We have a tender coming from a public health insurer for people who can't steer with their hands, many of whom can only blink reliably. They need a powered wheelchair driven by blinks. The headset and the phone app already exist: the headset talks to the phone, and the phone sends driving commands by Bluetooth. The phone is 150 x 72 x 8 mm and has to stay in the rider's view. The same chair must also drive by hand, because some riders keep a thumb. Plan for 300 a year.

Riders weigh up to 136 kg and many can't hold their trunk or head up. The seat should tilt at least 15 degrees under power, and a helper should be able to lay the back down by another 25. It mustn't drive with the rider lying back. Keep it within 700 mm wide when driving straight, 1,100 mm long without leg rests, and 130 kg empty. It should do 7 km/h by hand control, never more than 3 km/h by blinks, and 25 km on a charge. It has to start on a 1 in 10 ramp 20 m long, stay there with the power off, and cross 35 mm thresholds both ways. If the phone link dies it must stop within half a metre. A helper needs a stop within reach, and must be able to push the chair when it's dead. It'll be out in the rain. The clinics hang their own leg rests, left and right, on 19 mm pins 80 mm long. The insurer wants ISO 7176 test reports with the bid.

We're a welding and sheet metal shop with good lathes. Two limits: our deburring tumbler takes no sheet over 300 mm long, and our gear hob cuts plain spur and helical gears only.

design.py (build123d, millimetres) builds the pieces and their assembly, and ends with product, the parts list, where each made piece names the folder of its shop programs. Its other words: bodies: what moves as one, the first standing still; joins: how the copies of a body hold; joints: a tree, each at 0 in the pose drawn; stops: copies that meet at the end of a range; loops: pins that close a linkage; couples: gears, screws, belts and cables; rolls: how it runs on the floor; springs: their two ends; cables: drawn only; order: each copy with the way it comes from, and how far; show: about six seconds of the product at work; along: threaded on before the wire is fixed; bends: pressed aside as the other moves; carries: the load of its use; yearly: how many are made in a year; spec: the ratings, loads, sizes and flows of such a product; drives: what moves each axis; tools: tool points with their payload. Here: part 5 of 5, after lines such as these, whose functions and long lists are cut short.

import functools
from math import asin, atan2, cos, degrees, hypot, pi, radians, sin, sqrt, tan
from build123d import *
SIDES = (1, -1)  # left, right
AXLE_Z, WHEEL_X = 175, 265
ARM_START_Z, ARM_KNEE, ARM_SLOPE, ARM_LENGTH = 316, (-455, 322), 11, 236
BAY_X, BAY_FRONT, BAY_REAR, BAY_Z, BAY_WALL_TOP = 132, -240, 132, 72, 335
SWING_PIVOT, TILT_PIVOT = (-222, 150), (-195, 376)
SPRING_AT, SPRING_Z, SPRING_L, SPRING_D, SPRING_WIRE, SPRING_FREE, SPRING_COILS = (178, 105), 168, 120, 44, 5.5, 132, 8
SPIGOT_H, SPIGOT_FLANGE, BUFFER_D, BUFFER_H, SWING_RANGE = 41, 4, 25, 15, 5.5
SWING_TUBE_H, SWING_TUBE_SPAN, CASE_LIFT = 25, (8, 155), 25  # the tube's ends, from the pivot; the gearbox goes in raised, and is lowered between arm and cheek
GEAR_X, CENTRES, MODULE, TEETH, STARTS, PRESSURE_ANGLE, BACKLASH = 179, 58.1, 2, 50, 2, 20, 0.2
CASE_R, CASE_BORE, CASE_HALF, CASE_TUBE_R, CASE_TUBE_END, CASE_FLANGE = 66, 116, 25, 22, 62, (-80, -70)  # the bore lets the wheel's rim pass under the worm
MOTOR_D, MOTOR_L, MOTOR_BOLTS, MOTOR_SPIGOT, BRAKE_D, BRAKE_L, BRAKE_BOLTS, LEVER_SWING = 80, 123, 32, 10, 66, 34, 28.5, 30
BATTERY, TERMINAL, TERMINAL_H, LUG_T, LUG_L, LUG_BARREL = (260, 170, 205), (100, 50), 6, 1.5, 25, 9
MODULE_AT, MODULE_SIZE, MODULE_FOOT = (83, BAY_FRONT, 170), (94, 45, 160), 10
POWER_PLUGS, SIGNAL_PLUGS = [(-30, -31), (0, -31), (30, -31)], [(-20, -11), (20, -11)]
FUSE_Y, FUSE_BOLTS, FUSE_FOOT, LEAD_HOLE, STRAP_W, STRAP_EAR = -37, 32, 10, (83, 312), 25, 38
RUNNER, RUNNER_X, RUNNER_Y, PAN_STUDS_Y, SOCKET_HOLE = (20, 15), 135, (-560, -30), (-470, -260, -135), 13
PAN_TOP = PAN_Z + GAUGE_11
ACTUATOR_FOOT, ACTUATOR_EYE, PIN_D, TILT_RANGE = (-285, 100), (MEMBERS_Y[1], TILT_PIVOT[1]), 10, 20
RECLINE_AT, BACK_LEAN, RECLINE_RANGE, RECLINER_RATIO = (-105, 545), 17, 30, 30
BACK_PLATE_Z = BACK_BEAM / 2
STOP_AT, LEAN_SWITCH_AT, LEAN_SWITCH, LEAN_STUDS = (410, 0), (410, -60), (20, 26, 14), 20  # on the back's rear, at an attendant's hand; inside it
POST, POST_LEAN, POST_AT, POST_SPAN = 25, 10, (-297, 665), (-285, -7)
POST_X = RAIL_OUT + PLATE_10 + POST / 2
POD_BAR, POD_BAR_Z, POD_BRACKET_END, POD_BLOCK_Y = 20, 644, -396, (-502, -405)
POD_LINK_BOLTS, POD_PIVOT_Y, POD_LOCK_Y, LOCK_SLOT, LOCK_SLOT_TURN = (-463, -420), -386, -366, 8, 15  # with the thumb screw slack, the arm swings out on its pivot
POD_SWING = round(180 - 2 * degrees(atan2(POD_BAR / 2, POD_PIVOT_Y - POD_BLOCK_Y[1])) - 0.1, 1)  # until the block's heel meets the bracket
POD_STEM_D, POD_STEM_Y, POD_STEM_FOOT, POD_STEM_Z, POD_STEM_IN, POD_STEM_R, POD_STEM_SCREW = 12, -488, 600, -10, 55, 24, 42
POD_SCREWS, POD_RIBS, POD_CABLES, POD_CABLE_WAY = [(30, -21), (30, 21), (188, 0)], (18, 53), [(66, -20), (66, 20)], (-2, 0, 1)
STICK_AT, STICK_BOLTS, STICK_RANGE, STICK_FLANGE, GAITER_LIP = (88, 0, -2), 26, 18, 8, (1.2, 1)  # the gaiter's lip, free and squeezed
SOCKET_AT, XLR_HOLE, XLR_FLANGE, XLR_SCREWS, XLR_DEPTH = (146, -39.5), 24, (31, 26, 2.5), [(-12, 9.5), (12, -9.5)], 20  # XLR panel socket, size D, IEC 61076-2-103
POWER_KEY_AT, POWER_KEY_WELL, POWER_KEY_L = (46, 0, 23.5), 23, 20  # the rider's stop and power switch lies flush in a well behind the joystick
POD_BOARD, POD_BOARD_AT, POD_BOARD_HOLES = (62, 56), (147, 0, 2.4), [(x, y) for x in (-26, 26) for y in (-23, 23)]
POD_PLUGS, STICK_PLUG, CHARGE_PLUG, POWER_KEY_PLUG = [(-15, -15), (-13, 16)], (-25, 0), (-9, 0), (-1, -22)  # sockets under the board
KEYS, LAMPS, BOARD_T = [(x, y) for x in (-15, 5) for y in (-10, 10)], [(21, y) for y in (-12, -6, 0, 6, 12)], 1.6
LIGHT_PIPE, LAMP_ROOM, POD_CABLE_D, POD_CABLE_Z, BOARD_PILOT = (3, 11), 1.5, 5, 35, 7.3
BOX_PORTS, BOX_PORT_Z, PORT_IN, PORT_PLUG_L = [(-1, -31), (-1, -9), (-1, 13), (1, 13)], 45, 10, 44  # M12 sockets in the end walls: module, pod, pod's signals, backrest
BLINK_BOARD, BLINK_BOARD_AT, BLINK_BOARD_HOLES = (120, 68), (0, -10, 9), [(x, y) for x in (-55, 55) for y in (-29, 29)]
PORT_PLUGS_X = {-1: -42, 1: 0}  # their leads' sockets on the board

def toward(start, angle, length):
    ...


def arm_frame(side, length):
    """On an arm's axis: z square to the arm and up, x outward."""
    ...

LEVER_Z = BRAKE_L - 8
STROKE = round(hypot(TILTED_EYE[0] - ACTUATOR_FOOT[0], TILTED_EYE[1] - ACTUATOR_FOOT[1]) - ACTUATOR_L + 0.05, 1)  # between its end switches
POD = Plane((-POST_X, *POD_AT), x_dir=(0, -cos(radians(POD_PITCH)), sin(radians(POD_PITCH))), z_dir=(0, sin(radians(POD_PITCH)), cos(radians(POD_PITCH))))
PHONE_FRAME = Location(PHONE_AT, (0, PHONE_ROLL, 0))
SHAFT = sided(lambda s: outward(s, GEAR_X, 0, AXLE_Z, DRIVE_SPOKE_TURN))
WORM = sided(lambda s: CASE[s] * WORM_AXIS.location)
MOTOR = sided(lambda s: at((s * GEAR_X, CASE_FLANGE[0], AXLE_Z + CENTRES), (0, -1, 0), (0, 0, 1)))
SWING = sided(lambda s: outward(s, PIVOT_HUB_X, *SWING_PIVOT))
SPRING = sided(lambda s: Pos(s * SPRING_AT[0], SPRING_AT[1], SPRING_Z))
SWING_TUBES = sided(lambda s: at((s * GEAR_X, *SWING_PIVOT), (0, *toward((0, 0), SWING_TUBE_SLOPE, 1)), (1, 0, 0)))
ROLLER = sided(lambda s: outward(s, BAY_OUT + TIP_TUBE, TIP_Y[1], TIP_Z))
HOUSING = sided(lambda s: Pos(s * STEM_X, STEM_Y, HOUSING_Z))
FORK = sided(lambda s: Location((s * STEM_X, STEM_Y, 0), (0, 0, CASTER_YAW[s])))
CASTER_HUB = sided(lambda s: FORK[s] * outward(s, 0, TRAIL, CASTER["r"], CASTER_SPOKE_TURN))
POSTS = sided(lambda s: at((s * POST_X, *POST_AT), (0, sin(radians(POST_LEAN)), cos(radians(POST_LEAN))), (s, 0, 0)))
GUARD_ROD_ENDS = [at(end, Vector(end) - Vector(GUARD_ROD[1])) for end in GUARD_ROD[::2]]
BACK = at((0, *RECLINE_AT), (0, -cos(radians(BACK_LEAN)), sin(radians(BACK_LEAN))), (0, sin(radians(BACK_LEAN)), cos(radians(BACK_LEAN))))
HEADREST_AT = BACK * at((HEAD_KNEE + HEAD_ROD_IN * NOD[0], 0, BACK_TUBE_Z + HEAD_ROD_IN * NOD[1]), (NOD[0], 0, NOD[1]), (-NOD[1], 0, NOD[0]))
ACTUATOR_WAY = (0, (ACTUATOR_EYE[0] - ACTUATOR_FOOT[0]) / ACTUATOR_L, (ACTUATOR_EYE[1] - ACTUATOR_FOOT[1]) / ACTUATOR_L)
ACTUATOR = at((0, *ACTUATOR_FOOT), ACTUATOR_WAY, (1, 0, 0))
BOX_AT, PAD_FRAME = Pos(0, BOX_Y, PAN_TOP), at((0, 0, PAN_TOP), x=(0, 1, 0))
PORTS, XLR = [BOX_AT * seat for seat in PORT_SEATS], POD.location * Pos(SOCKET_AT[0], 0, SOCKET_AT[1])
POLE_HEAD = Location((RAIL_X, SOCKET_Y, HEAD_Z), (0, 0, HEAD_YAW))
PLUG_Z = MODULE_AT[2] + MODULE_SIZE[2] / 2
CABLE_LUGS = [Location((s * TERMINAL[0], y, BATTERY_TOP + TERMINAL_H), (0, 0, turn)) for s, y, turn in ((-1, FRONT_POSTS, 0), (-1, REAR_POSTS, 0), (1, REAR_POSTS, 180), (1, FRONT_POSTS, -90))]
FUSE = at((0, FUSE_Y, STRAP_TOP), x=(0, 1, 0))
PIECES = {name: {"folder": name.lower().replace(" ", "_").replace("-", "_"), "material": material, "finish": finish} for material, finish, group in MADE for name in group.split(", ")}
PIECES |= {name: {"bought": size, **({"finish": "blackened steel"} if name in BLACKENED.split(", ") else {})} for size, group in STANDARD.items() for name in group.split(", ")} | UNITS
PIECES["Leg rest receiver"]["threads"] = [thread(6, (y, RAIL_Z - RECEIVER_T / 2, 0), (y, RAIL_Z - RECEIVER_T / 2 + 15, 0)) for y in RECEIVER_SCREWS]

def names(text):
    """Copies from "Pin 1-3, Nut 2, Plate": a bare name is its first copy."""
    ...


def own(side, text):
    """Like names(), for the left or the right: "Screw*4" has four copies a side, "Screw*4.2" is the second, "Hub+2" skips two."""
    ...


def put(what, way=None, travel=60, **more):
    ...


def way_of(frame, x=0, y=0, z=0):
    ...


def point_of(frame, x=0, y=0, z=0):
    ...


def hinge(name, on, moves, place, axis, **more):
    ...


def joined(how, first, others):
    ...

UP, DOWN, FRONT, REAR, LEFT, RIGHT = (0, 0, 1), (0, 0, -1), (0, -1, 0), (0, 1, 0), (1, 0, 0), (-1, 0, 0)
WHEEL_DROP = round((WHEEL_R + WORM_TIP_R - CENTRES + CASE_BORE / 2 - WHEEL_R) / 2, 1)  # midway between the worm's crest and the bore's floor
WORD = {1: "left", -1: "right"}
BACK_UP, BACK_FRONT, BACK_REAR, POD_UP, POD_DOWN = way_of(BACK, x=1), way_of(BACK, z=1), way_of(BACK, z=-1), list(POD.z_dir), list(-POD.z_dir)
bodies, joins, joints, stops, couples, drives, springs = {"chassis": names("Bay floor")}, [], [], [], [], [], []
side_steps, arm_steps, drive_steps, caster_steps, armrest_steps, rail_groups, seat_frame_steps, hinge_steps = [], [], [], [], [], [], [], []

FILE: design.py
for side in SIDES:
    word, Word, out, inward = WORD[side], WORD[side].title(), (side, 0, 0), (-side, 0, 0)
    my = functools.partial(own, side)
    one, tilt_hub = lambda text: my(text)[0], "Pivot hub-3" if side > 0 else "Short pivot hub-1"
    swing, rotor, wheel, lever, fork, caster, roller = (f"{word} {part}" for part in ("swing arm", "rotor", "drive wheel", "brake lever", "fork", "caster wheel", "roller"))
    bodies[swing] = my("Swing arm, Swing tube, Swing cheek, Spring plate, Pivot hub, Pivot bush*2, Spring spigot*2.1, Buffer*2, Gear case, Gear cover*2, Cover ring*2, Cover screw*8, Output seal, Bore plug, Output bearing outer*2, "
                       "Output shim*2, Worm bearing outer*2, Worm shim, Seal carrier, Carrier ring, Worm seal, Motor stator, Motor screw*2, Brake body, Brake screw*2, Lug screw*2, Cheek screw*2")
    bodies[rotor] = my("Worm, Worm bearing inner*2, Motor armature, Brake disc")
    bodies[wheel] = my("Output shaft, Output bearing inner*2, Seal track, Wheel key, Hub key, Worm wheel, Drive hub, Hub washer, Hub nut, Drive rim, Drive tyre, Drive rim ring, Drive ring screw*5, Wheel screw*5, Drive cap")
    bodies[lever] = my("Brake lever")
    bodies[fork] = names(f"{Word} fork, {Word} fork cowl") + my("Caster stem, Mudguard, Mudguard screw*2, Stem bearing inner*2, Stem spacer, Stem washer, Swivel screw, Caster bearing inner*2, Bearing spacer, Caster washer, Caster nut, Stub axle, Axle nut")
    bodies[caster] = my("Caster rim, Caster tyre, Caster rim ring, Caster ring screw*5, Caster cap, Caster bearing outer*2")
    bodies[roller] = my("Anti-tip roller")
    joints += [
        hinge(f"{word} suspension", "chassis", swing, point_of(SWING[side]), LEFT, range=[0, SWING_RANGE]),
        hinge(f"{word} drive", swing, wheel, point_of(SHAFT[side]), LEFT),
        hinge(f"{word} motor", swing, rotor, point_of(WORM[side]), REAR),
        hinge(f"{word} brake release", swing, lever, point_of(MOTOR[side], z=MOTOR_L + LEVER_Z), FRONT, range=[0, LEVER_SWING], holds_by=my("Brake lever, Brake body")),  # by a detent inside the brake
        hinge(f"{word} swivel", "chassis", fork, point_of(HOUSING[side]), UP),
        hinge(f"{word} caster", fork, caster, point_of(CASTER_HUB[side]), way_of(FORK[side], x=1)),
        hinge(f"{word} anti-tip", "chassis", roller, point_of(ROLLER[side]), LEFT),
    ]
    stops += [{"joint": f"{word} suspension", "at": 0, "between": my("Buffer*2.1, Stop lug")}, {"joint": f"{word} suspension", "at": SWING_RANGE, "between": my("Buffer*2.2, Spring spigot*2.2")},
              *[{"joint": f"{word} brake release", "at": end, "between": my("Brake lever, Brake body")} for end in (0, LEVER_SWING)]]
    couples.append({"follows": f"{word} motor", "drive": f"{word} drive", "ratio": TEETH / STARTS, "starts": STARTS, "between": my("Worm, Worm wheel")})
    drives.append({"joint": f"{word} drive", "by": my("Motor stator, Motor armature"), "rated": 19, "peak": 60, "speed": 750, "brake": True})  # 0.95 N m x 25 x 0.8; from rest, at 60 A, 3.8 x 25 x 0.64
    springs.append({"copy": one("Spring"), "from": [swing, point_of(SPRING[side], z=SPIGOT_FLANGE)], "to": ["chassis", point_of(SPRING[side], z=SPIGOT_FLANGE + SPRING_L)]})

    # MIG fillet welds on the frames, at the pivot bars on the bay's inner side; the back's plate is stitch-welded
    joins += joined("weld", f"{Word} bay side-1", names("Bay floor, Pivot bar 1-2, Cross tube 2, Spring beam") + my("Stop lug, Knob bracket, Anti-tip tube"))
    joins += joined("weld", one("Spine plate"), names("Bay floor, Cross tube 1-2")) + [[channel, tube, "weld"] for channel, tube in zip(my("Arm channel*2"), names("Cross tube 1-2"))]
    joins += joined("weld", f"{Word} chassis arm-1", my("Caster housing, Arm sleeve*4")) + joined("weld", one("Caster stem"), [f"{Word} fork-1"]) + joined("weld", one("Swing arm"), my("Pivot hub, Swing tube, Spring plate"))
    joins += joined("weld", one("Swing tube"), my("Pivot hub, Swing cheek"))
    joins += joined("weld", one("Seat rail"), names("Seat member 1-3") + my("Rail sleeve*2, Rail boss*2")) + joined("weld", one("Seat runner"), names("Seat member 1-3")) + joined("weld", one("Tilt lug"), [tilt_hub, "Seat member-3"])
    joins += joined("weld", one("Actuator lug"), names("Seat member 2")) + joined("weld", one("Back flange"), names("Back beam")) + joined("weld", one("Headrest guide"), names("Back hoop")) + joined("weld", one("Push handle"), names("Back hoop")) + joined("glue", one("Handle grip"), my("Push handle")) + joined("weld", one("Headrest rod"), names("Headrest plate"))
    joins += joined("weld", one("Armrest post"), my("Post plate, Side guard rod")) + joined("weld", one("Armrest bar"), my("Armrest slider, Armrest spine"))
    joins += joined("press", one("Pivot hub"), my("Pivot bush*2")) + joined("press", tilt_hub, my("Pivot bush*2+4")) + joined("press", one("Arm plug"), [f"{Word} chassis arm-1"]) + joined("press", one("Rail plug"), my("Seat rail"))
    joins += joined("press", one("Anti-tip tube"), my("Anti-tip plug*2")) + joined("press", one("Seat runner"), my("Runner plug*2")) + joined("press", one("Armrest bar"), my("Bar plug*2")) + joined("press", one("Side guard rod"), my("Rod plug*2"))
    joins += joined("press", one("Caster housing"), my("Stem bearing outer*2, Stem cap")) + joined("press", one("Caster rim"), my("Caster bearing outer*2"))
    joins += joined("snap", one("Caster cap"), my("Caster rim")) + joined("snap", one("Drive cap"), my("Drive rim"))
    joins += joined("press", one("Gear cover*2.1"), my("Output seal")) + joined("press", one("Gear cover*2.2"), my("Bore plug"))
    joins += joined("press", one("Output shaft"), my("Output bearing inner*2, Wheel key, Hub key, Worm wheel")) + joined("press", one("Worm"), my("Worm bearing inner*2")) + joined("press", one("Seal carrier"), my("Worm seal"))
    joins += joined("press", one("Brake disc"), my("Motor armature"))  # its hub is keyed to the shaft
    joins += joined("press", "Back plate-1", my("Knob stud, Switch stud")) + joined("press", f"{Word} bay side-1", my("Door nut*2")) + joined("press", one("Knob bracket"), my("Knob nut"))  # self-clinching
    joins += joined("glue", f"{Word} bay side-1", my("Battery slide*2")) + joined("glue", one("Reflector"), my("Seat rail")) + joined("glue", one("Armrest pad"), my("Armrest spine"))
    joins += joined("glue", one("Bolster foam"), my("Bolster cover, Bolster side") + names("Seat pan")) + joined("tie", one("Pull strap"), my("Battery"))
    joins += joined("glue", f"{Word} wing foam-1", names(f"{Word} wing cover, {Word} wing side, Back plate")) + joined("glue", one("Headrest rod"), names("Headrest foam"))
    joins += joined("sew", one("Bolster cover"), my("Bolster side")) + [[f"{Word} wing cover-1", f"{Word} wing side-1", "sew"], ["Cushion cover-1", f"{Word} cushion side-1", "sew"]]
    joins += joined("sew", f"{Word} headrest side-1", names("Headrest cover, Headrest base"))

    side_steps += [
        {"group": f"{word} bracket", "steps": [put(my("Knob bracket")), put(my("Knob nut"), DOWN, 10)]},
        {"group": f"{word} side", "steps": [put(f"{Word} bay side"), put(my("Door nut*2"), FRONT, 10), put(f"@{word} bracket", out, 10)]}, put(f"@{word} side", out, 55),
    ]
    arm_up, arm_down = way_of(arm_frame(side, 0), z=1), way_of(arm_frame(side, 0), z=-1)
    arm_steps += [
        {"group": f"{word} arm", "steps": [put(f"{Word} chassis arm"), put(my("Caster housing"), UP, 70), put(my("Arm sleeve*4"), arm_up, 40), put(my("Arm plug"), (0, *toward((0, 0), ARM_SLOPE, 1)), 20),
                                            put(my("Stem bearing outer*2.2, Stem bearing inner*2.2"), UP, 40), put(my("Stem spacer"), DOWN, 45), put(my("Stem bearing outer*2.1, Stem bearing inner*2.1"), DOWN, 20)]},
        put(f"@{word} arm", out, 60), put(my("Arm bolt*4"), arm_up), put(my("Arm nut*4"), arm_down, 20),
        put(my("Roller bolt"), inward), put(my("Roller sleeve"), out, 45), put(my("Anti-tip plug*2.1"), FRONT, 12), put(my("Anti-tip plug*2.2"), REAR, 12), put(my("Anti-tip roller"), out, 40), put(my("Roller washer"), out, 20), put(my("Roller nut"), out, 20),
    ]
    drive_steps += [
        {"group": f"{word} worm", "steps": [put(my("Worm")), put(my("Worm bearing outer*2.2, Worm bearing inner*2.2"), REAR, 15), put(my("Worm bearing outer*2.1, Worm bearing inner*2.1"), FRONT, 40)]},
        {"group": f"{word} carrier", "steps": [put(my("Seal carrier")), put(my("Worm seal"), REAR, 15), put(my("Carrier ring"), FRONT, 8)]},
        {"group": f"{word} motor unit", "steps": [put(my("Motor stator, Motor armature")), put(my("Brake body, Brake disc, Brake lever"), FRONT, 20), put(my("Brake screw*2"), FRONT, 45)]},
        {"group": f"{word} shaft", "steps": [put(my("Output shaft")), put(my("Wheel key"), way_of(SHAFT[side], x=1), 10), put(my("Worm wheel"), inward, 50),  # the bearings are pressed on by their inner rings
                                              put(my("Output bearing outer*2.2, Output bearing inner*2.2"), inward, 15), put(my("Output bearing outer*2.1, Output bearing inner*2.1"), out, 100), put(my("Seal track"), out, 90)]},
        {"group": f"{word} outer cover", "steps": [put(my("Gear cover*2.1")), put(my("Output shim*2.1"), inward, 20), put(my("Output seal"), out, 15), put(my("Cover ring*2.1"), inward, 10)]},
        {"group": f"{word} inner cover", "steps": [put(my("Gear cover*2.2")), put(my("Output shim*2.2"), out, 20), put(my("Bore plug"), inward, 15), put(my("Cover ring*2.2"), out, 10)]},
        {"group": f"{word} gearmotor", "steps": [
            put(my("Gear case")), put(f"@{word} worm", FRONT, 140), put(my("Worm shim"), FRONT, 35), put(f"@{word} carrier", FRONT, 35), put(f"@{word} motor unit", FRONT, 20), put(my("Motor screw*2"), REAR, 25),
            put(f"@{word} shaft", path=[[0, 0, -WHEEL_DROP], [60 * side, 0, 0]]),
            put(f"@{word} inner cover", inward, 20), put(f"@{word} outer cover", out, 100), put(my("Cover screw*8")[:4], out, 15), put(my("Cover screw*8")[4:], inward, 15), put(my("Hub key"), way_of(SHAFT[side], x=1), 10)]},
        {"group": f"{word} swing", "steps": [
            put(my("Swing arm")), put(my("Pivot hub"), out), put(my("Swing tube"), way_of(SWING_TUBES[side], z=1), 15), put(my("Swing cheek"), out, 10), put(my("Spring plate"), out, 10),
            put(my("Pivot bush*2.1"), inward, 20), put(my("Pivot bush*2.2"), out, 40), put(f"@{word} gearmotor", path=[[0, 0, CASE_LIFT], [90 * side, 0, 0]]), put(my("Lug screw*2, Cheek screw*2"), out, 70),
            put(my("Spring spigot*2.1"), UP, 10), put(my("Buffer*2.1"), DOWN, 20), put(my("Buffer*2.2"), UP, 20),
            put(my("Spring"), UP), put(my("Spring spigot*2.2"), UP, 45)]},
        put(f"@{word} swing", out, 90), put(my("Pivot sleeve"), out, 100), put(my("Pivot washer"), out, 10), put(my("Pivot screw"), out, 115), put(my("Spigot stud"), UP, 55), put(my("Tail post"), UP, 15),
        put(my("Drive hub"), out, 75), put(my("Hub washer"), out, 25), put(my("Hub nut"), out, 25),
        {"group": f"{word} wheel", "steps": [put(my("Drive rim")), put(my("Drive tyre"), inward, 75), put(my("Drive rim ring"), inward, 20), put(my("Drive ring screw*5"), inward, 20)]},
        put(f"@{word} wheel", out, 80), put(my("Wheel screw*5"), out, 30), put(my("Drive cap"), out, 15),
    ]
    hub_out, hub_in = way_of(CASTER_HUB[side], z=1), way_of(CASTER_HUB[side], z=-1)
    caster_steps += [
        {"group": f"{word} caster wheel", "steps": [
            put(my("Caster rim")), put(my("Caster bearing outer*2.2, Caster bearing inner*2.2"), hub_out, 40), put(my("Bearing spacer"), hub_in, 35), put(my("Caster bearing outer*2.1, Caster bearing inner*2.1"), hub_in, 20),
            put(my("Caster tyre"), hub_in, 65), put(my("Caster rim ring"), hub_in, 20), put(my("Caster ring screw*5"), hub_in, 20)]},
        {"group": f"{word} caster", "steps": [
            put(f"{Word} fork"), put(my("Caster stem"), UP, 15), put(f"{Word} fork cowl", UP, 135), put(my("Mudguard"), DOWN, 30), put(my("Mudguard screw*2"), DOWN, 25), put(my("Stub axle"), hub_out, 30), put(my("Axle nut"), hub_in, 25),
            put(f"@{word} caster wheel", hub_out, 80), put(my("Caster washer"), hub_out, 25), put(my("Caster nut"), hub_out, 25), put(my("Caster cap"), hub_out, 15)]},
        put(f"@{word} caster", DOWN, 65), put(my("Stem washer"), UP, 15), put(my("Swivel screw"), UP, 30), put(my("Stem cap"), UP, 15),
    ]
    rail_groups.append({"group": f"{word} rail", "steps": [put(my("Seat rail")), put(my("Rail sleeve*2, Rail boss*2"), out, 35)]})
    seat_frame_steps += [put(my("Tilt lug"), DOWN, 10), put([tilt_hub], inward, 35), put(my("Actuator lug"), DOWN, 10), put(my("Seat runner"), UP, 10)]
    hinge_steps += [put(my("Pivot sleeve+2"), out, 100), put(my("Pivot washer+2"), out, 10), put(my("Pivot screw+2"), out, 115)]
    armrest_steps += [
        {"group": f"{word} post", "steps": [put(my("Armrest post")), put(my("Post plate"), inward, 10), put(my("Side guard rod"), out, 10), *([put("Pod bracket", FRONT, 10)] if side < 0 else [put("Phone arm", FRONT, 10), put("Pole sleeve", FRONT, 10)]),
                                             *[put([plug], way_of(end, z=1), 14) for plug, end in zip(my("Rod plug*2"), GUARD_ROD_ENDS)]]},
        {"group": f"{word} armrest", "steps": [put(my("Armrest bar")), put(my("Armrest slider"), DOWN, 10), put(my("Armrest spine"), UP, 10),
                                                put(my("Bar plug*2.1"), FRONT, 12), put(my("Bar plug*2.2"), REAR, 12), put(my("Armrest pad"), UP, 20)]},
        put(f"@{word} post", out, 20), put(my("Rail bolt*2"), out, 55), put(my("Rail nut*2"), inward, 15),
        put(f"@{word} armrest", way_of(POSTS[side], z=1), 175), put(my("Height bolt"), out, 40), put(my("Height washer"), inward, 14), put(my("Height nut"), inward, 12),
        put(my("Rail plug"), REAR, 15), put(my("Leg rest receiver"), FRONT, 70), {"group": f"{word} receiver bolts", "steps": [put(my("Receiver bolt*2")), put(my("Receiver nut*2"), UP, 25)]}, put(f"@{word} receiver bolts", DOWN, 20), put(my("Reflector"), out, 10),
    ]

bodies["seat"] = names(
    "Seat rail 1-2, Rail sleeve 1-4, Rail boss 1-4, Runner plug 1-4, Bar plug 1-4, Rod plug 1-4, Seat member 1-3, Seat runner 1-2, Tilt lug 1-2, Pivot hub 3, Short pivot hub, Pivot bush 5-8, Actuator lug 1-2, Clevis pin 2, Clevis clip 2, "
    "Rail plug 1-2, Leg rest receiver 1-2, Receiver bolt 1-4, Receiver nut 1-4, Reflector 1-2, Seat pan, Pan stud 1-6, Pan nut 1-6, Cushion foam, Cushion cover, Left cushion side, Right cushion side, "
    "Bolster foam 1-2, Bolster cover 1-2, Bolster side 1-2, Recliner bracket 1-2, Belt screw 1-2, Belt nut 1-2, Bracket screw 1-4, Rail bolt 1-4, Rail nut 1-4, Recliner fixed half 1-2, Recliner screw 1-6, "
    "Post plate 1-2, Armrest post 1-2, Side guard rod 1-2, Armrest slider 1-2, Height bolt 1-2, Height washer 1-2, Height nut 1-2, Armrest bar 1-2, Armrest spine 1-2, Armrest pad 1-2, Pod bracket, "
    "Interface box, Box bolt 1-2, Box nut 1-2, Blink board, Blink board screw 1-4, Panel socket 1-4, Socket nut 1-4, Lead plug 1-4, Lid gasket, Interface lid, Lid screw 1-6, "
    "Phone arm, Pole sleeve, Pole screw, Phone pole, Pole head, Phone clamp, Wing screw, Phone")
bodies["pod"] = names(
    "Pod link 1-2, Pod block, Link bolt 1-3, Link nut 1-3, Lock screw, Lock nut, Pod stem, Stem screw, Pod bottom, Pod mount screw, Pod top, Pod gasket, Power key, Power key nut, Light pipe 1-5, Cable tie 1-2, Pod screw 1-3, "
    "Joystick base, Joystick gaiter, Joystick screw 1-2, Pod board, Keypad, Pod board screw 1-4, Charge socket, Charge socket screw 1-2")
bodies["back"] = names(
    "Back beam, Back flange 1-2, Recliner moving half 1-2, Flange screw 1-6, Back hoop, Push handle 1-2, Handle grip 1-2, Back plate, Headrest guide 1-2, Back shell, Shell nut 1-4, Shell screw 1-4, Knob stud 1-2, Strap knob 1-2, "
    "Stop button, Stop button nut, Lean switch, Switch stud 1-2, Switch nut 1-2, Back foam, Back cover, Shoulder foam, Shoulder cover, Left wing foam, Left wing cover, Left wing side, Right wing foam, Right wing cover, Right wing side, "
    "Headrest rod 1-2, Headrest plate, Headrest screw 1-2, Headrest foam, Headrest cover, Left headrest side, Right headrest side, Headrest base")
bodies |= {"hand wheel": names("Hand wheel, Recliner shaft, Recliner cam 1-2, Shaft button, Shaft screw 1-2"), "actuator": names("Actuator body"), "actuator rod": names("Actuator rod"), "stick": names("Joystick disc")}
joints += [
    hinge("seat tilt", "chassis", "seat", (0, *TILT_PIVOT), RIGHT, range=[0, TILT_RANGE]),
    hinge("actuator swing", "chassis", "actuator", (0, *ACTUATOR_FOOT), LEFT),
    {"name": "actuator stroke", "type": "slide", "on": "actuator", "moves": "actuator rod", "at": [0, *ACTUATOR_EYE], "axis": list(ACTUATOR_WAY), "range": [0, STROKE]},
    hinge("recline", "seat", "back", (0, *RECLINE_AT), RIGHT, range=[0, RECLINE_RANGE], holds_by=names("Recliner moving half, Recliner fixed half")),
    hinge("recliner wheel", "seat", "hand wheel", (0, *RECLINE_AT), RIGHT),
    hinge("pod swing", "seat", "pod", (-POST_X, POD_PIVOT_Y, POD_BAR_Z), DOWN, range=[0, POD_SWING], holds_by=names("Pod link, Pod bracket")),  # the pivot's nut sets the friction, the thumb screw locks
    {"name": "joystick", "type": "ball", "on": "pod", "moves": "stick", "at": point_of(POD.location, *STICK_AT), "axis": POD_UP, "range": [-STICK_RANGE, STICK_RANGE],
     "holds_by": names("Joystick disc, Joystick base")},  # a gimbal that doesn't twist, with its own centring spring
]
stops += [{"joint": "pod swing", "at": end, "between": names(f"{piece}, Pod bracket")} for end, piece in ((0, "Lock screw"), (POD_SWING, "Pod block"))]
stops += [{"joint": "recline", "at": end, "between": names("Recliner moving half, Recliner fixed half")} for end in (0, RECLINE_RANGE)]
couples.append({"follows": "recliner wheel", "drive": "recline", "ratio": RECLINER_RATIO, "between": names("Recliner cam, Recliner moving half"), "unit": True})
drives.append({"joint": "seat tilt", "by": names("Actuator body, Actuator rod"), "rated": 370, "peak": 370, "speed": 2, "brake": True})  # 3 kN on an arm of 124 at the least; its screw holds in place of a brake
joins += joined("weld", "Back hoop-1", names("Back beam, Back plate")) + joined("weld", "Back beam-1", names("Back plate")) + joined("weld", "Pod bracket-1", names("Armrest post 2")) + joined("weld", "Phone arm-1", names("Armrest post 1, Pole sleeve"))
joins += joined("press", "Seat pan-1", names("Pan stud 1-6")) + joined("press", "Bay floor-1", names("Module nut 1-4")) + joined("press", "Pod link-2", names("Lock nut"))
joins += joined("press", "Battery-1", names("Terminal boot 1, Terminal boot 4")) + joined("press", "Battery-2", names("Terminal boot 2-3")) + joined("sew", "Headrest cover-1", names("Headrest base"))
joins += joined("glue", "Pod bottom-1", names("Pod gasket")) + joined("glue", "Interface box-1", names("Lid gasket"))
joins += joined("press", "Bay floor-1", names("Grommet")) + joined("press", "Power module-1", names("Power plug 1-2, Battery plug, Signal plug 1-2"))  # the grommet holds by its lips, the plugs by their latches
joins += joined("crimp", "Back hoop-1", names("Shell nut 1-4"))
joins += joined("glue", "Pod top-1", names("Light pipe 1-5")) + joined("glue", "Battery strap-1", names("Battery slide 5-6"))
joins += joined("glue", "Cushion foam-1", names("Cushion cover, Seat pan")) + joined("glue", "Back foam-1", names("Back cover, Back plate")) + joined("glue", "Shoulder foam-1", names("Shoulder cover, Back plate"))
joins += joined("glue", "Bay door-1", names("Battery pad")) + joined("glue", "Bay floor-1", names("Battery block")) + joined("glue", "Headrest foam-1", names("Headrest cover")) + joined("glue", "Pole head-1", names("Phone pole")) + joined("clamp", "Phone clamp-1", names("Phone"))


def upholstered(word, way, k=1, sides=()):
    """A cover is sewn to its sides, each given with the way it comes from, then drawn over its foam."""
    name = f"{word.lower()} {k}"
    sewn = [{"group": f"{name} sewn", "steps": [put(f"{word} cover {k}"), *[put(f"{panel} {k}", come, 10) for panel, come in sides]]}] if sides else []
    return [*sewn, {"group": name, "steps": [put(f"{word} foam {k}"), put(f"@{name} sewn" if sides else f"{word} cover {k}", way, 190)]}, put(f"@{name}", way, 30)]


HEAD_UP, PHONE_AT_HEAD = way_of(HEADREST_AT, z=1), POLE_HEAD * PHONE_FRAME
order = [
    put("Bay floor"), put("Module nut 1-4", REAR, 10), put("Spine plate 1-2", FRONT, 10), put("Cross tube 1-2", LEFT, 220), *side_steps, put("Pivot bar 1-2", LEFT, 280), put("Spring beam", LEFT, 345),
    put("Arm channel 1-2", LEFT, 10), put("Arm channel 3-4", RIGHT, 10), put("Anti-tip tube 1", LEFT, 30), put("Stop lug 1", LEFT, 30), put("Anti-tip tube 2", RIGHT, 30), put("Stop lug 2", RIGHT, 30),
    put("Actuator body, Actuator rod", DOWN, 330), put("Clevis pin 1", RIGHT, 65), put("Clevis clip 1", DOWN, 15),
    put("Grommet", FRONT, 10), put("Power module", FRONT, 10), put("Module screw 1-4", FRONT, 55),
    {"group": "strap", "steps": [put("Battery strap"), put("Battery slide 5-6", DOWN, 10)]}, {"put": ["@strap"], "path": [[0, 0, -40], [0, 400, 0]]}, put("Bay screw 1", FRONT, 12), put("Main fuse", UP, 10), put("Fuse screw 1-2", UP, 20),
    *arm_steps, *drive_steps, *caster_steps,
    put("Power plug 1-2, Battery plug, Signal plug 1-2", UP, 15), put("Battery slide 1-2", RIGHT, 10), put("Battery slide 3-4", LEFT, 10), put("Battery block", REAR, 40),
    *[step for k, travel in ((1, 360), (2, 190)) for step in ({"group": f"battery {k}", "steps": [put(f"Battery {k}"), put(f"Pull strap {k}", in_place="tied")]}, put(f"@battery {k}", REAR, travel))],
    *[step for k in range(1, 5) for step in (put(f"Cable lug {k}", UP, 10), put(f"Terminal screw {k}", UP, 15), put(f"Terminal boot {k}", UP, 20))],  # each pole is covered before the next is worked; minus goes last
    {"group": "door", "steps": [put("Bay door"), put("Battery pad", FRONT, 10)]}, put("@door", REAR, 10), put("Bay screw 2-6", REAR, 12), put("Battery cover", UP, 50), put("Knob washer 1-2", UP, 5), put("Cover knob 1-2", UP, 15), put("Tail screw 1-2", UP, 15),
    {"group": "seat frame", "steps": [
        put("Seat member 3"), *rail_groups, put("@left rail", LEFT, 10), put("Seat member 1-2", RIGHT, 10), put("@right rail", RIGHT, 10), *seat_frame_steps, put("Pivot bush 6, Pivot bush 7", LEFT, 20), put("Pivot bush 5, Pivot bush 8", RIGHT, 20),
        put("Runner plug 1, Runner plug 3", FRONT, 12), put("Runner plug 2, Runner plug 4", REAR, 12),
        {"group": "pan", "steps": [put("Seat pan"), put("Pan stud 1-6", UP, 30)]}, put("@pan", UP, 30), put("Pan nut 1-6", DOWN, 20), *armrest_steps,
        {"group": "interface", "steps": [put("Interface box"), put("Blink board", UP, 60), put("Blink board screw 1-4", UP, 10), put("Lid gasket", UP, 10),
                                         *[put(f"{piece} {k}", way_of(port, z=way), 14) for k, port in enumerate(PORTS, 1) for piece, way in (("Panel socket", 1), ("Socket nut", -1))]]},
        put("@interface", UP, 10), put("Box bolt 1-2", UP, 20), put("Box nut 1-2", DOWN, 12), put("Interface lid", UP, 10), put("Lid screw 1-6", UP, 20),
        {"group": "back", "steps": [
            put("Back beam"), put("Back flange 1", LEFT, 10), put("Back flange 2", RIGHT, 10), put("Back hoop", BACK_UP, 10), put("Back plate", BACK_FRONT, 30), put("Headrest guide 1-2", BACK_UP, 55), put("Push handle 1-2", BACK_REAR, 10), put("Knob stud 1-2, Switch stud 1-2", BACK_FRONT, 20),
            *[step for s in SIDES for step in (put(own(s, "Recliner fixed half, Recliner moving half, Recliner cam"), (s, 0, 0), 10), put(own(s, "Flange screw*3"), (-s, 0, 0), 12),
                                               put(own(s, "Recliner bracket"), (s, 0, 0), 10), put(own(s, "Recliner screw*3"), (s, 0, 0), 12),
                                               put(own(s, "Belt screw"), (s, 0, 0), 25), put(own(s, "Belt nut"), (-s, 0, 0), 20))],
            put("Recliner shaft", LEFT, 500), put("Hand wheel", LEFT, 25), put("Shaft button", RIGHT, 10), put("Shaft screw 1", LEFT, 20), put("Shaft screw 2", RIGHT, 15),
            put("Shell nut 1-4", BACK_REAR, 15), put("Lean switch", BACK_REAR, 20), put("Switch nut 1-2", BACK_REAR, 15),
            {"group": "shell", "steps": [put("Back shell"), put("Stop button", BACK_REAR, 25), put("Stop button nut", BACK_FRONT, 20)]}, put("@shell", BACK_REAR, 130), put("Shell screw 1-4", BACK_REAR, 15), put("Handle grip 1-2", BACK_REAR, 120), put("Strap knob 1-2", BACK_REAR, 20),
            *upholstered("Back", BACK_FRONT), *upholstered("Shoulder", BACK_FRONT), *upholstered("Left wing", BACK_FRONT, 1, [("Left wing side", LEFT)]), *upholstered("Right wing", BACK_FRONT, 1, [("Right wing side", RIGHT)]),
            {"group": "headrest", "steps": [put("Headrest plate"), put("Headrest rod 1-2", way_of(HEADREST_AT, x=-1), 10), *upholstered("Headrest", HEAD_UP, 1, [("Left headrest side", LEFT), ("Right headrest side", RIGHT)])[:-1],
                                            put("@headrest 1", HEAD_UP, 100), put("Headrest base", path=[[-8 * v for v in HEAD_UP], [-70 * v for v in BACK_UP]])]},
            put("@headrest", BACK_UP, 55), put("Headrest screw 1-2", BACK_REAR, 10)]},
        *upholstered("Cushion", UP, 1, [("Left cushion side", LEFT), ("Right cushion side", RIGHT)]), *[step for k in (1, 2) for step in upholstered("Bolster", UP, k, [("Bolster side", RIGHT)])],
        put("@back", REAR, 300), put("Bracket screw 1-2", LEFT, 35), put("Bracket screw 3-4", RIGHT, 35)]},
    put("@seat frame", UP, 80), *hinge_steps, put("Clevis pin 2", RIGHT, 65), put("Clevis clip 2", DOWN, 15),
    {"group": "lower link", "steps": [put("Pod link 2"), put("Lock nut", DOWN, 10)]}, put("@lower link", DOWN, 10), put("Pod block", FRONT, 10), put("Pod link 1", RIGHT, 25),
    put("Link bolt 1-3", UP, 38), put("Link nut 1-3", DOWN, 12), put("Lock screw", UP, 32),
    {"group": "pod top", "steps": [put("Pod top"), put("Light pipe 1-5", POD_DOWN, 20), put("Power key", POD_UP, 30), put("Power key nut", POD_DOWN, 25),
                                   put("Joystick base, Joystick disc, Joystick gaiter", POD_DOWN, 30), put("Joystick screw 1-2", POD_DOWN, 12), put("Keypad", POD_DOWN, 20), put("Pod board", POD_DOWN, 10), put("Pod board screw 1-4", POD_DOWN, 10)]},
    {"group": "pod", "steps": [put("Pod bottom"), put("Charge socket", POD_DOWN, 25), put("Charge socket screw 1-2", POD_DOWN, 12), put("Pod stem", list(-POD.x_dir), 60), put("Pod mount screw", POD_DOWN, 40),
                               put("Cable tie 1-2", in_place="tied"), put("Pod gasket", POD_UP, 10), put("@pod top", POD_UP, 30), put("Pod screw 1-3", POD_DOWN, 45)]},
    put("@pod", UP, 60), put("Stem screw", FRONT, 12), *[put(f"Lead plug {k}", way_of(port, z=1), 12) for k, port in enumerate(PORTS, 1)],  # the pod comes and goes with its leads on
    {"group": "pole", "steps": [put("Phone pole"), put("Pole head", UP, 30),
                                put("Phone clamp", way_of(PHONE_AT_HEAD, x=1), 10), put("Wing screw", way_of(PHONE_AT_HEAD, x=-1), 18), put("Phone", way_of(PHONE_AT_HEAD, z=1), 135)]},
    put("@pole", UP, 100), put("Pole screw", FRONT, 12),
]


def lead(d, body, *route, finish="black rubber"):
    """A cable through corner points, each corner rounded; a body's name in the route holds what follows."""
    corners = []
    for item in route:
        if isinstance(item, str):
            body = item
        else:
            corners.append((body, Vector(*item)))
    ways = [(b - a).normalized() for (_, a), (_, b) in zip(corners, corners[1:])]
    through = [(*corners[0], ways[0])]
    for (body, corner), before, after in zip(corners[1:], ways, ways[1:]):
        reach = max(3.8 * d * tan(radians(before.get_angle(after)) / 2), d)
        through += [(body, corner - before * reach, before), (body, corner + after * reach, after)]
    through.append((*corners[-1], ways[-1]))
    return {"d": d, "finish": finish, "through": [[body, [round(v, 2) for v in place], [round(v, 4) for v in way]] for body, place, way in through]}


def above(point, z):
    return (*point[:2], z)


in_box = lambda *place: point_of(BOX_AT, *place)
in_back = lambda *place: point_of(BACK, *place)
in_pod = lambda *place: point_of(POD.location, *place)
post_front = lambda z: POST_AT[0] - (POST_AT[1] - z) * tan(radians(POST_LEAN)) - POST / 2 - 3.2
POWER_TOPS, SIGNAL_TOPS = ([(MODULE_AT[0] + x, BAY_FRONT + y, PLUG_Z + 16) for x, y in plugs] for plugs in (POWER_PLUGS, SIGNAL_PLUGS))
from_lug = lambda k, beyond=0: point_of(CABLE_LUGS[k], LUG_L + beyond, 0, LUG_BARREL / 2)
from_fuse = lambda way, beyond=0: point_of(FUSE, way * 16, -11.5 - beyond, FUSE_FOOT + 7)
to_module = lambda x: [(x, -178, 294), (x, -218, LEAD_HOLE[1]), (x, POWER_TOPS[1][1], LEAD_HOLE[1]), (x, *POWER_TOPS[1][1:])]
BOARD_TOP = BLINK_BOARD_AT[2] + BOARD_T
PLUG_TAILS, PORT_Z = [point_of(port, z=PORT_PLUG_L) for port in PORTS], PAN_TOP + BOX_PORT_Z
past_plug = lambda k, length: point_of(PORTS[k], z=PORT_PLUG_L + length)

# Supply rails and what hangs on them
#   24 V, 80 A fuse: two 12 V 60 Ah batteries in series, 10 mm2 leads through the main fuse and the battery plug (80 A, 120 A peak) to the power module and its main relay.
#   Motors, 24 V 16.7 A rated, 60 A peak: the module's two 60 A bridges, by the 6 mm2 cores of the motor leads.
#   Brakes, 24 V 0.3 A each: the module's brake outputs, by the thin pair in the motor leads and a short lead from the motor's end bell.
#   Tilt actuator, 24 V 5 A: the module's actuator output, by the actuator lead; its end switches are inside it.
#   Bus, 24 V 4 A, fused in the module, with one data pair: from the module through the blink board to the pod. It has no load but the stop loop; a 4 A charger feeds the batteries back along it, whatever the switches.
#   Stop loop, 24 V 0.4 A: bus, power key on the pod, back along the pod's lead, stop button on the backrest, and by the bus lead to the coil of the module's main relay.
#     Either switch so cuts bridges and brake outputs by wire, closes both brakes, and resets the blink board. With the power key off, both boards are dead.
#   Drive inhibit: the lean switch grounds the module's input, by the backrest's lead and the bus lead. Beyond 30 degrees of back, or with a broken core, the wheels stay braked and only the seat moves.
#   The phone takes the headset's blinks by Bluetooth; the rider wears the headset, and it is no piece of the chair.
#   5 V 1 A on the blink board, from the stop loop behind a 1 A fuse (controller, Bluetooth link to the phone, pulse-fed relay, two analogue outputs), which reach the pod's joystick inputs by the signal lead.
#   5 V 0.1 A on the pod board, from the power key by a step-down converter (controller, keys, lamps, and the Hall joystick by its ribbon). The phone runs on its own battery.
cables = [
    lead(6.5, "chassis", from_lug(0), from_lug(0, 32), from_lug(1, 32), from_lug(1)),
    lead(6.5, "chassis", from_lug(2), from_lug(2, 17), from_fuse(1, 18), from_fuse(1), finish="red rubber"),
    lead(6.5, "chassis", from_fuse(-1), from_fuse(-1, 40), (LEAD_HOLE[0] - 4, -130, 294), *to_module(LEAD_HOLE[0] - 4), finish="red rubber"),
    lead(6.5, "chassis", from_lug(3), from_lug(3, 25), *to_module(LEAD_HOLE[0] + 4)),
    lead(5, "chassis", SIGNAL_TOPS[0], above(SIGNAL_TOPS[0], 292), (SIGNAL_TOPS[0][0], -350, 292), "actuator", point_of(ACTUATOR, 0, -42, 198), point_of(ACTUATOR, 0, -42, 163)),
    lead(6, "chassis", SIGNAL_TOPS[1], above(SIGNAL_TOPS[1], 334), (SIGNAL_TOPS[1][0], -214, 353), (-60, -214, 353), (-100, -162, 356), "seat", (-RUNNER_X - 28, -125, 388), past_plug(0, 39), PLUG_TAILS[0]),
    *[lead(3.5, "seat", point_of(port, z=-PORT_IN), *[in_box(BLINK_BOARD_AT[0] + PORT_PLUGS_X[way], y, z) for z in (BOX_PORT_Z, BOARD_TOP)]) for port, (way, y) in zip(PORTS, BOX_PORTS)],
    lead(5, "seat", PLUG_TAILS[3], past_plug(3, 26), (150, -22, PORT_Z), (85, -22, 522), "back", in_back(-5, LEAN_SWITCH_AT[1], -50), in_back(48, LEAN_SWITCH_AT[1], 0),
         *[in_back(x, LEAN_SWITCH_AT[1], BACK_PLATE_Z - LEAN_SWITCH[2] / 2) for x in (LEAN_SWITCH_AT[0] - 50, LEAN_SWITCH_AT[0] - LEAN_SWITCH[0] / 2)]),
    lead(3, "back", *[in_back(x, LEAN_SWITCH_AT[1] + 7, 6) for x in (LEAN_SWITCH_AT[0] - LEAN_SWITCH[0] / 2, LEAN_SWITCH_AT[0] - 32)], *[in_back(x, STOP_AT[1], -1) for x in (STOP_AT[0] - 32, STOP_AT[0] - 10)]),
    lead(2.5, "pod", *[in_pod(POWER_KEY_AT[0], y, POWER_KEY_AT[2] - POWER_KEY_L + 2) for y in (-6.5, -22)], in_pod(68, -34, -8), in_pod(112, -34, -12), *[in_pod(POD_BOARD_AT[0] + POWER_KEY_PLUG[0], POWER_KEY_PLUG[1], z) for z in (-12, POD_BOARD_AT[2])]),
    lead(1, "pod", in_pod(STICK_AT[0] + 17, 0, -14), *[in_pod(POD_BOARD_AT[0] + STICK_PLUG[0], 0, z) for z in (-14, POD_BOARD_AT[2])], finish="grey rubber"),
    lead(3.5, "pod", *[in_pod(POD_BOARD_AT[0] + CHARGE_PLUG[0], 0, z) for z in (SOCKET_AT[1] + XLR_DEPTH, POD_BOARD_AT[2])]),
]
for side, plug in zip(SIDES, POWER_TOPS[::-2]):
    swing, x, bell = f"{WORD[side]} swing arm", side * (GEAR_X + 18), CASE_FLANGE[0] - MOTOR_L + 7
    on_motor = functools.partial(point_of, MOTOR[side])
    cables += [
        lead(8, "chassis", plug, above(plug, 302), (x, -280, 305), swing, (x, bell, 305), (x, bell, AXLE_Z + CENTRES + 35.5)),
        lead(3, swing, on_motor(-MOTOR_D / 2, 0, MOTOR_L - 9), on_motor(-MOTOR_D / 2 - 13, 0, MOTOR_L - 9), on_motor(-MOTOR_D / 2 - 13, 0, MOTOR_L + 16), on_motor(-BRAKE_D / 2, 0, MOTOR_L + 16)),
    ]

for way, k, (hole_x, hole_y), (plug_x, plug_y), rail_x, rail_z in zip(SIDES, (1, 2), POD_CABLES[::-1], POD_PLUGS[::-1], (-205, -212), (441, 435)):  # bus and signal lead to the pod, with a bight under its pivot
    x, plug_x = -POST_X + 4 * way, POD_BOARD_AT[0] + plug_x
    cables.append(lead(POD_CABLE_D, "seat", PLUG_TAILS[k], past_plug(k, PLUG_TAILS[k][0] - rail_x - 14), (rail_x, PLUG_TAILS[k][1] - 55, rail_z), (rail_x, post_front(rail_z), rail_z), (x, post_front(rail_z), rail_z),
                       (x, post_front(560), 560), "pod", (x + 6 * way, POD_LINK_BOLTS[1] + 10, 626), (x + 7 * way, POD_STEM_Y, 620), in_pod(hole_x - 64, hole_y, -67), in_pod(hole_x + 16, hole_y, -27), in_pod(hole_x + 42, hole_y, -25),
                       in_pod(plug_x, plug_y, -22), in_pod(plug_x, plug_y, POD_BOARD_AT[2])))

product = {
    "name": "Blink-controlled powered wheelchair",
    "yearly": 300,
    "pieces": PIECES,
    "bodies": bodies,
    "joins": joins,
    "joints": joints,
    "stops": stops,
    "loops": [{"between": ["actuator rod", "seat"], "at": [0, *ACTUATOR_EYE], "axis": LEFT}],
    "couples": couples,
    "drives": drives,
    "springs": springs,
    "bends": [names("Joystick gaiter, Joystick disc")],
    "rolls": {"along": FRONT, "wheels": [[f"{WORD[s]} {joint}", own(s, tyre)[0]] for s in SIDES for joint, tyre in (("drive", "Drive tyre"), ("caster", "Caster tyre"))]},
    "tools": [{"on": "Seat pan-1", "at": [0, -290, PAN_TOP + 100], "payload_kg": 136}],
    "carries": [{"on": ["Seat pan-1"], "newtons": 1340}],
    "cables": cables,
    "order": order,
    "show": [
        {"move": {"roll": 700, "joystick.tilt": 15}, "seconds": 2},
        {"move": {"left swivel": 50, "right swivel": 45, "joystick.tilt": 0, "joystick.lean": 15}, "seconds": 1},
        {"move": {"left swivel": 0, "right swivel": 0, "joystick.lean": 0}, "seconds": 0.7},
        {"move": {"seat tilt": TILT_RANGE, "recline": 20}, "seconds": 1.5},
        {"move": {"seat tilt": 0, "recline": 0}, "seconds": 1.3},
    ],
    "spec": {"grams": 110000, "volts": 24, "watts": 2 * 400,
             "loads": [{"on": "Headrest plate-1", "newtons": 200, "way": BACK_REAR}, {"on": "Back plate-1", "newtons": 830, "way": BACK_REAR}]},
}
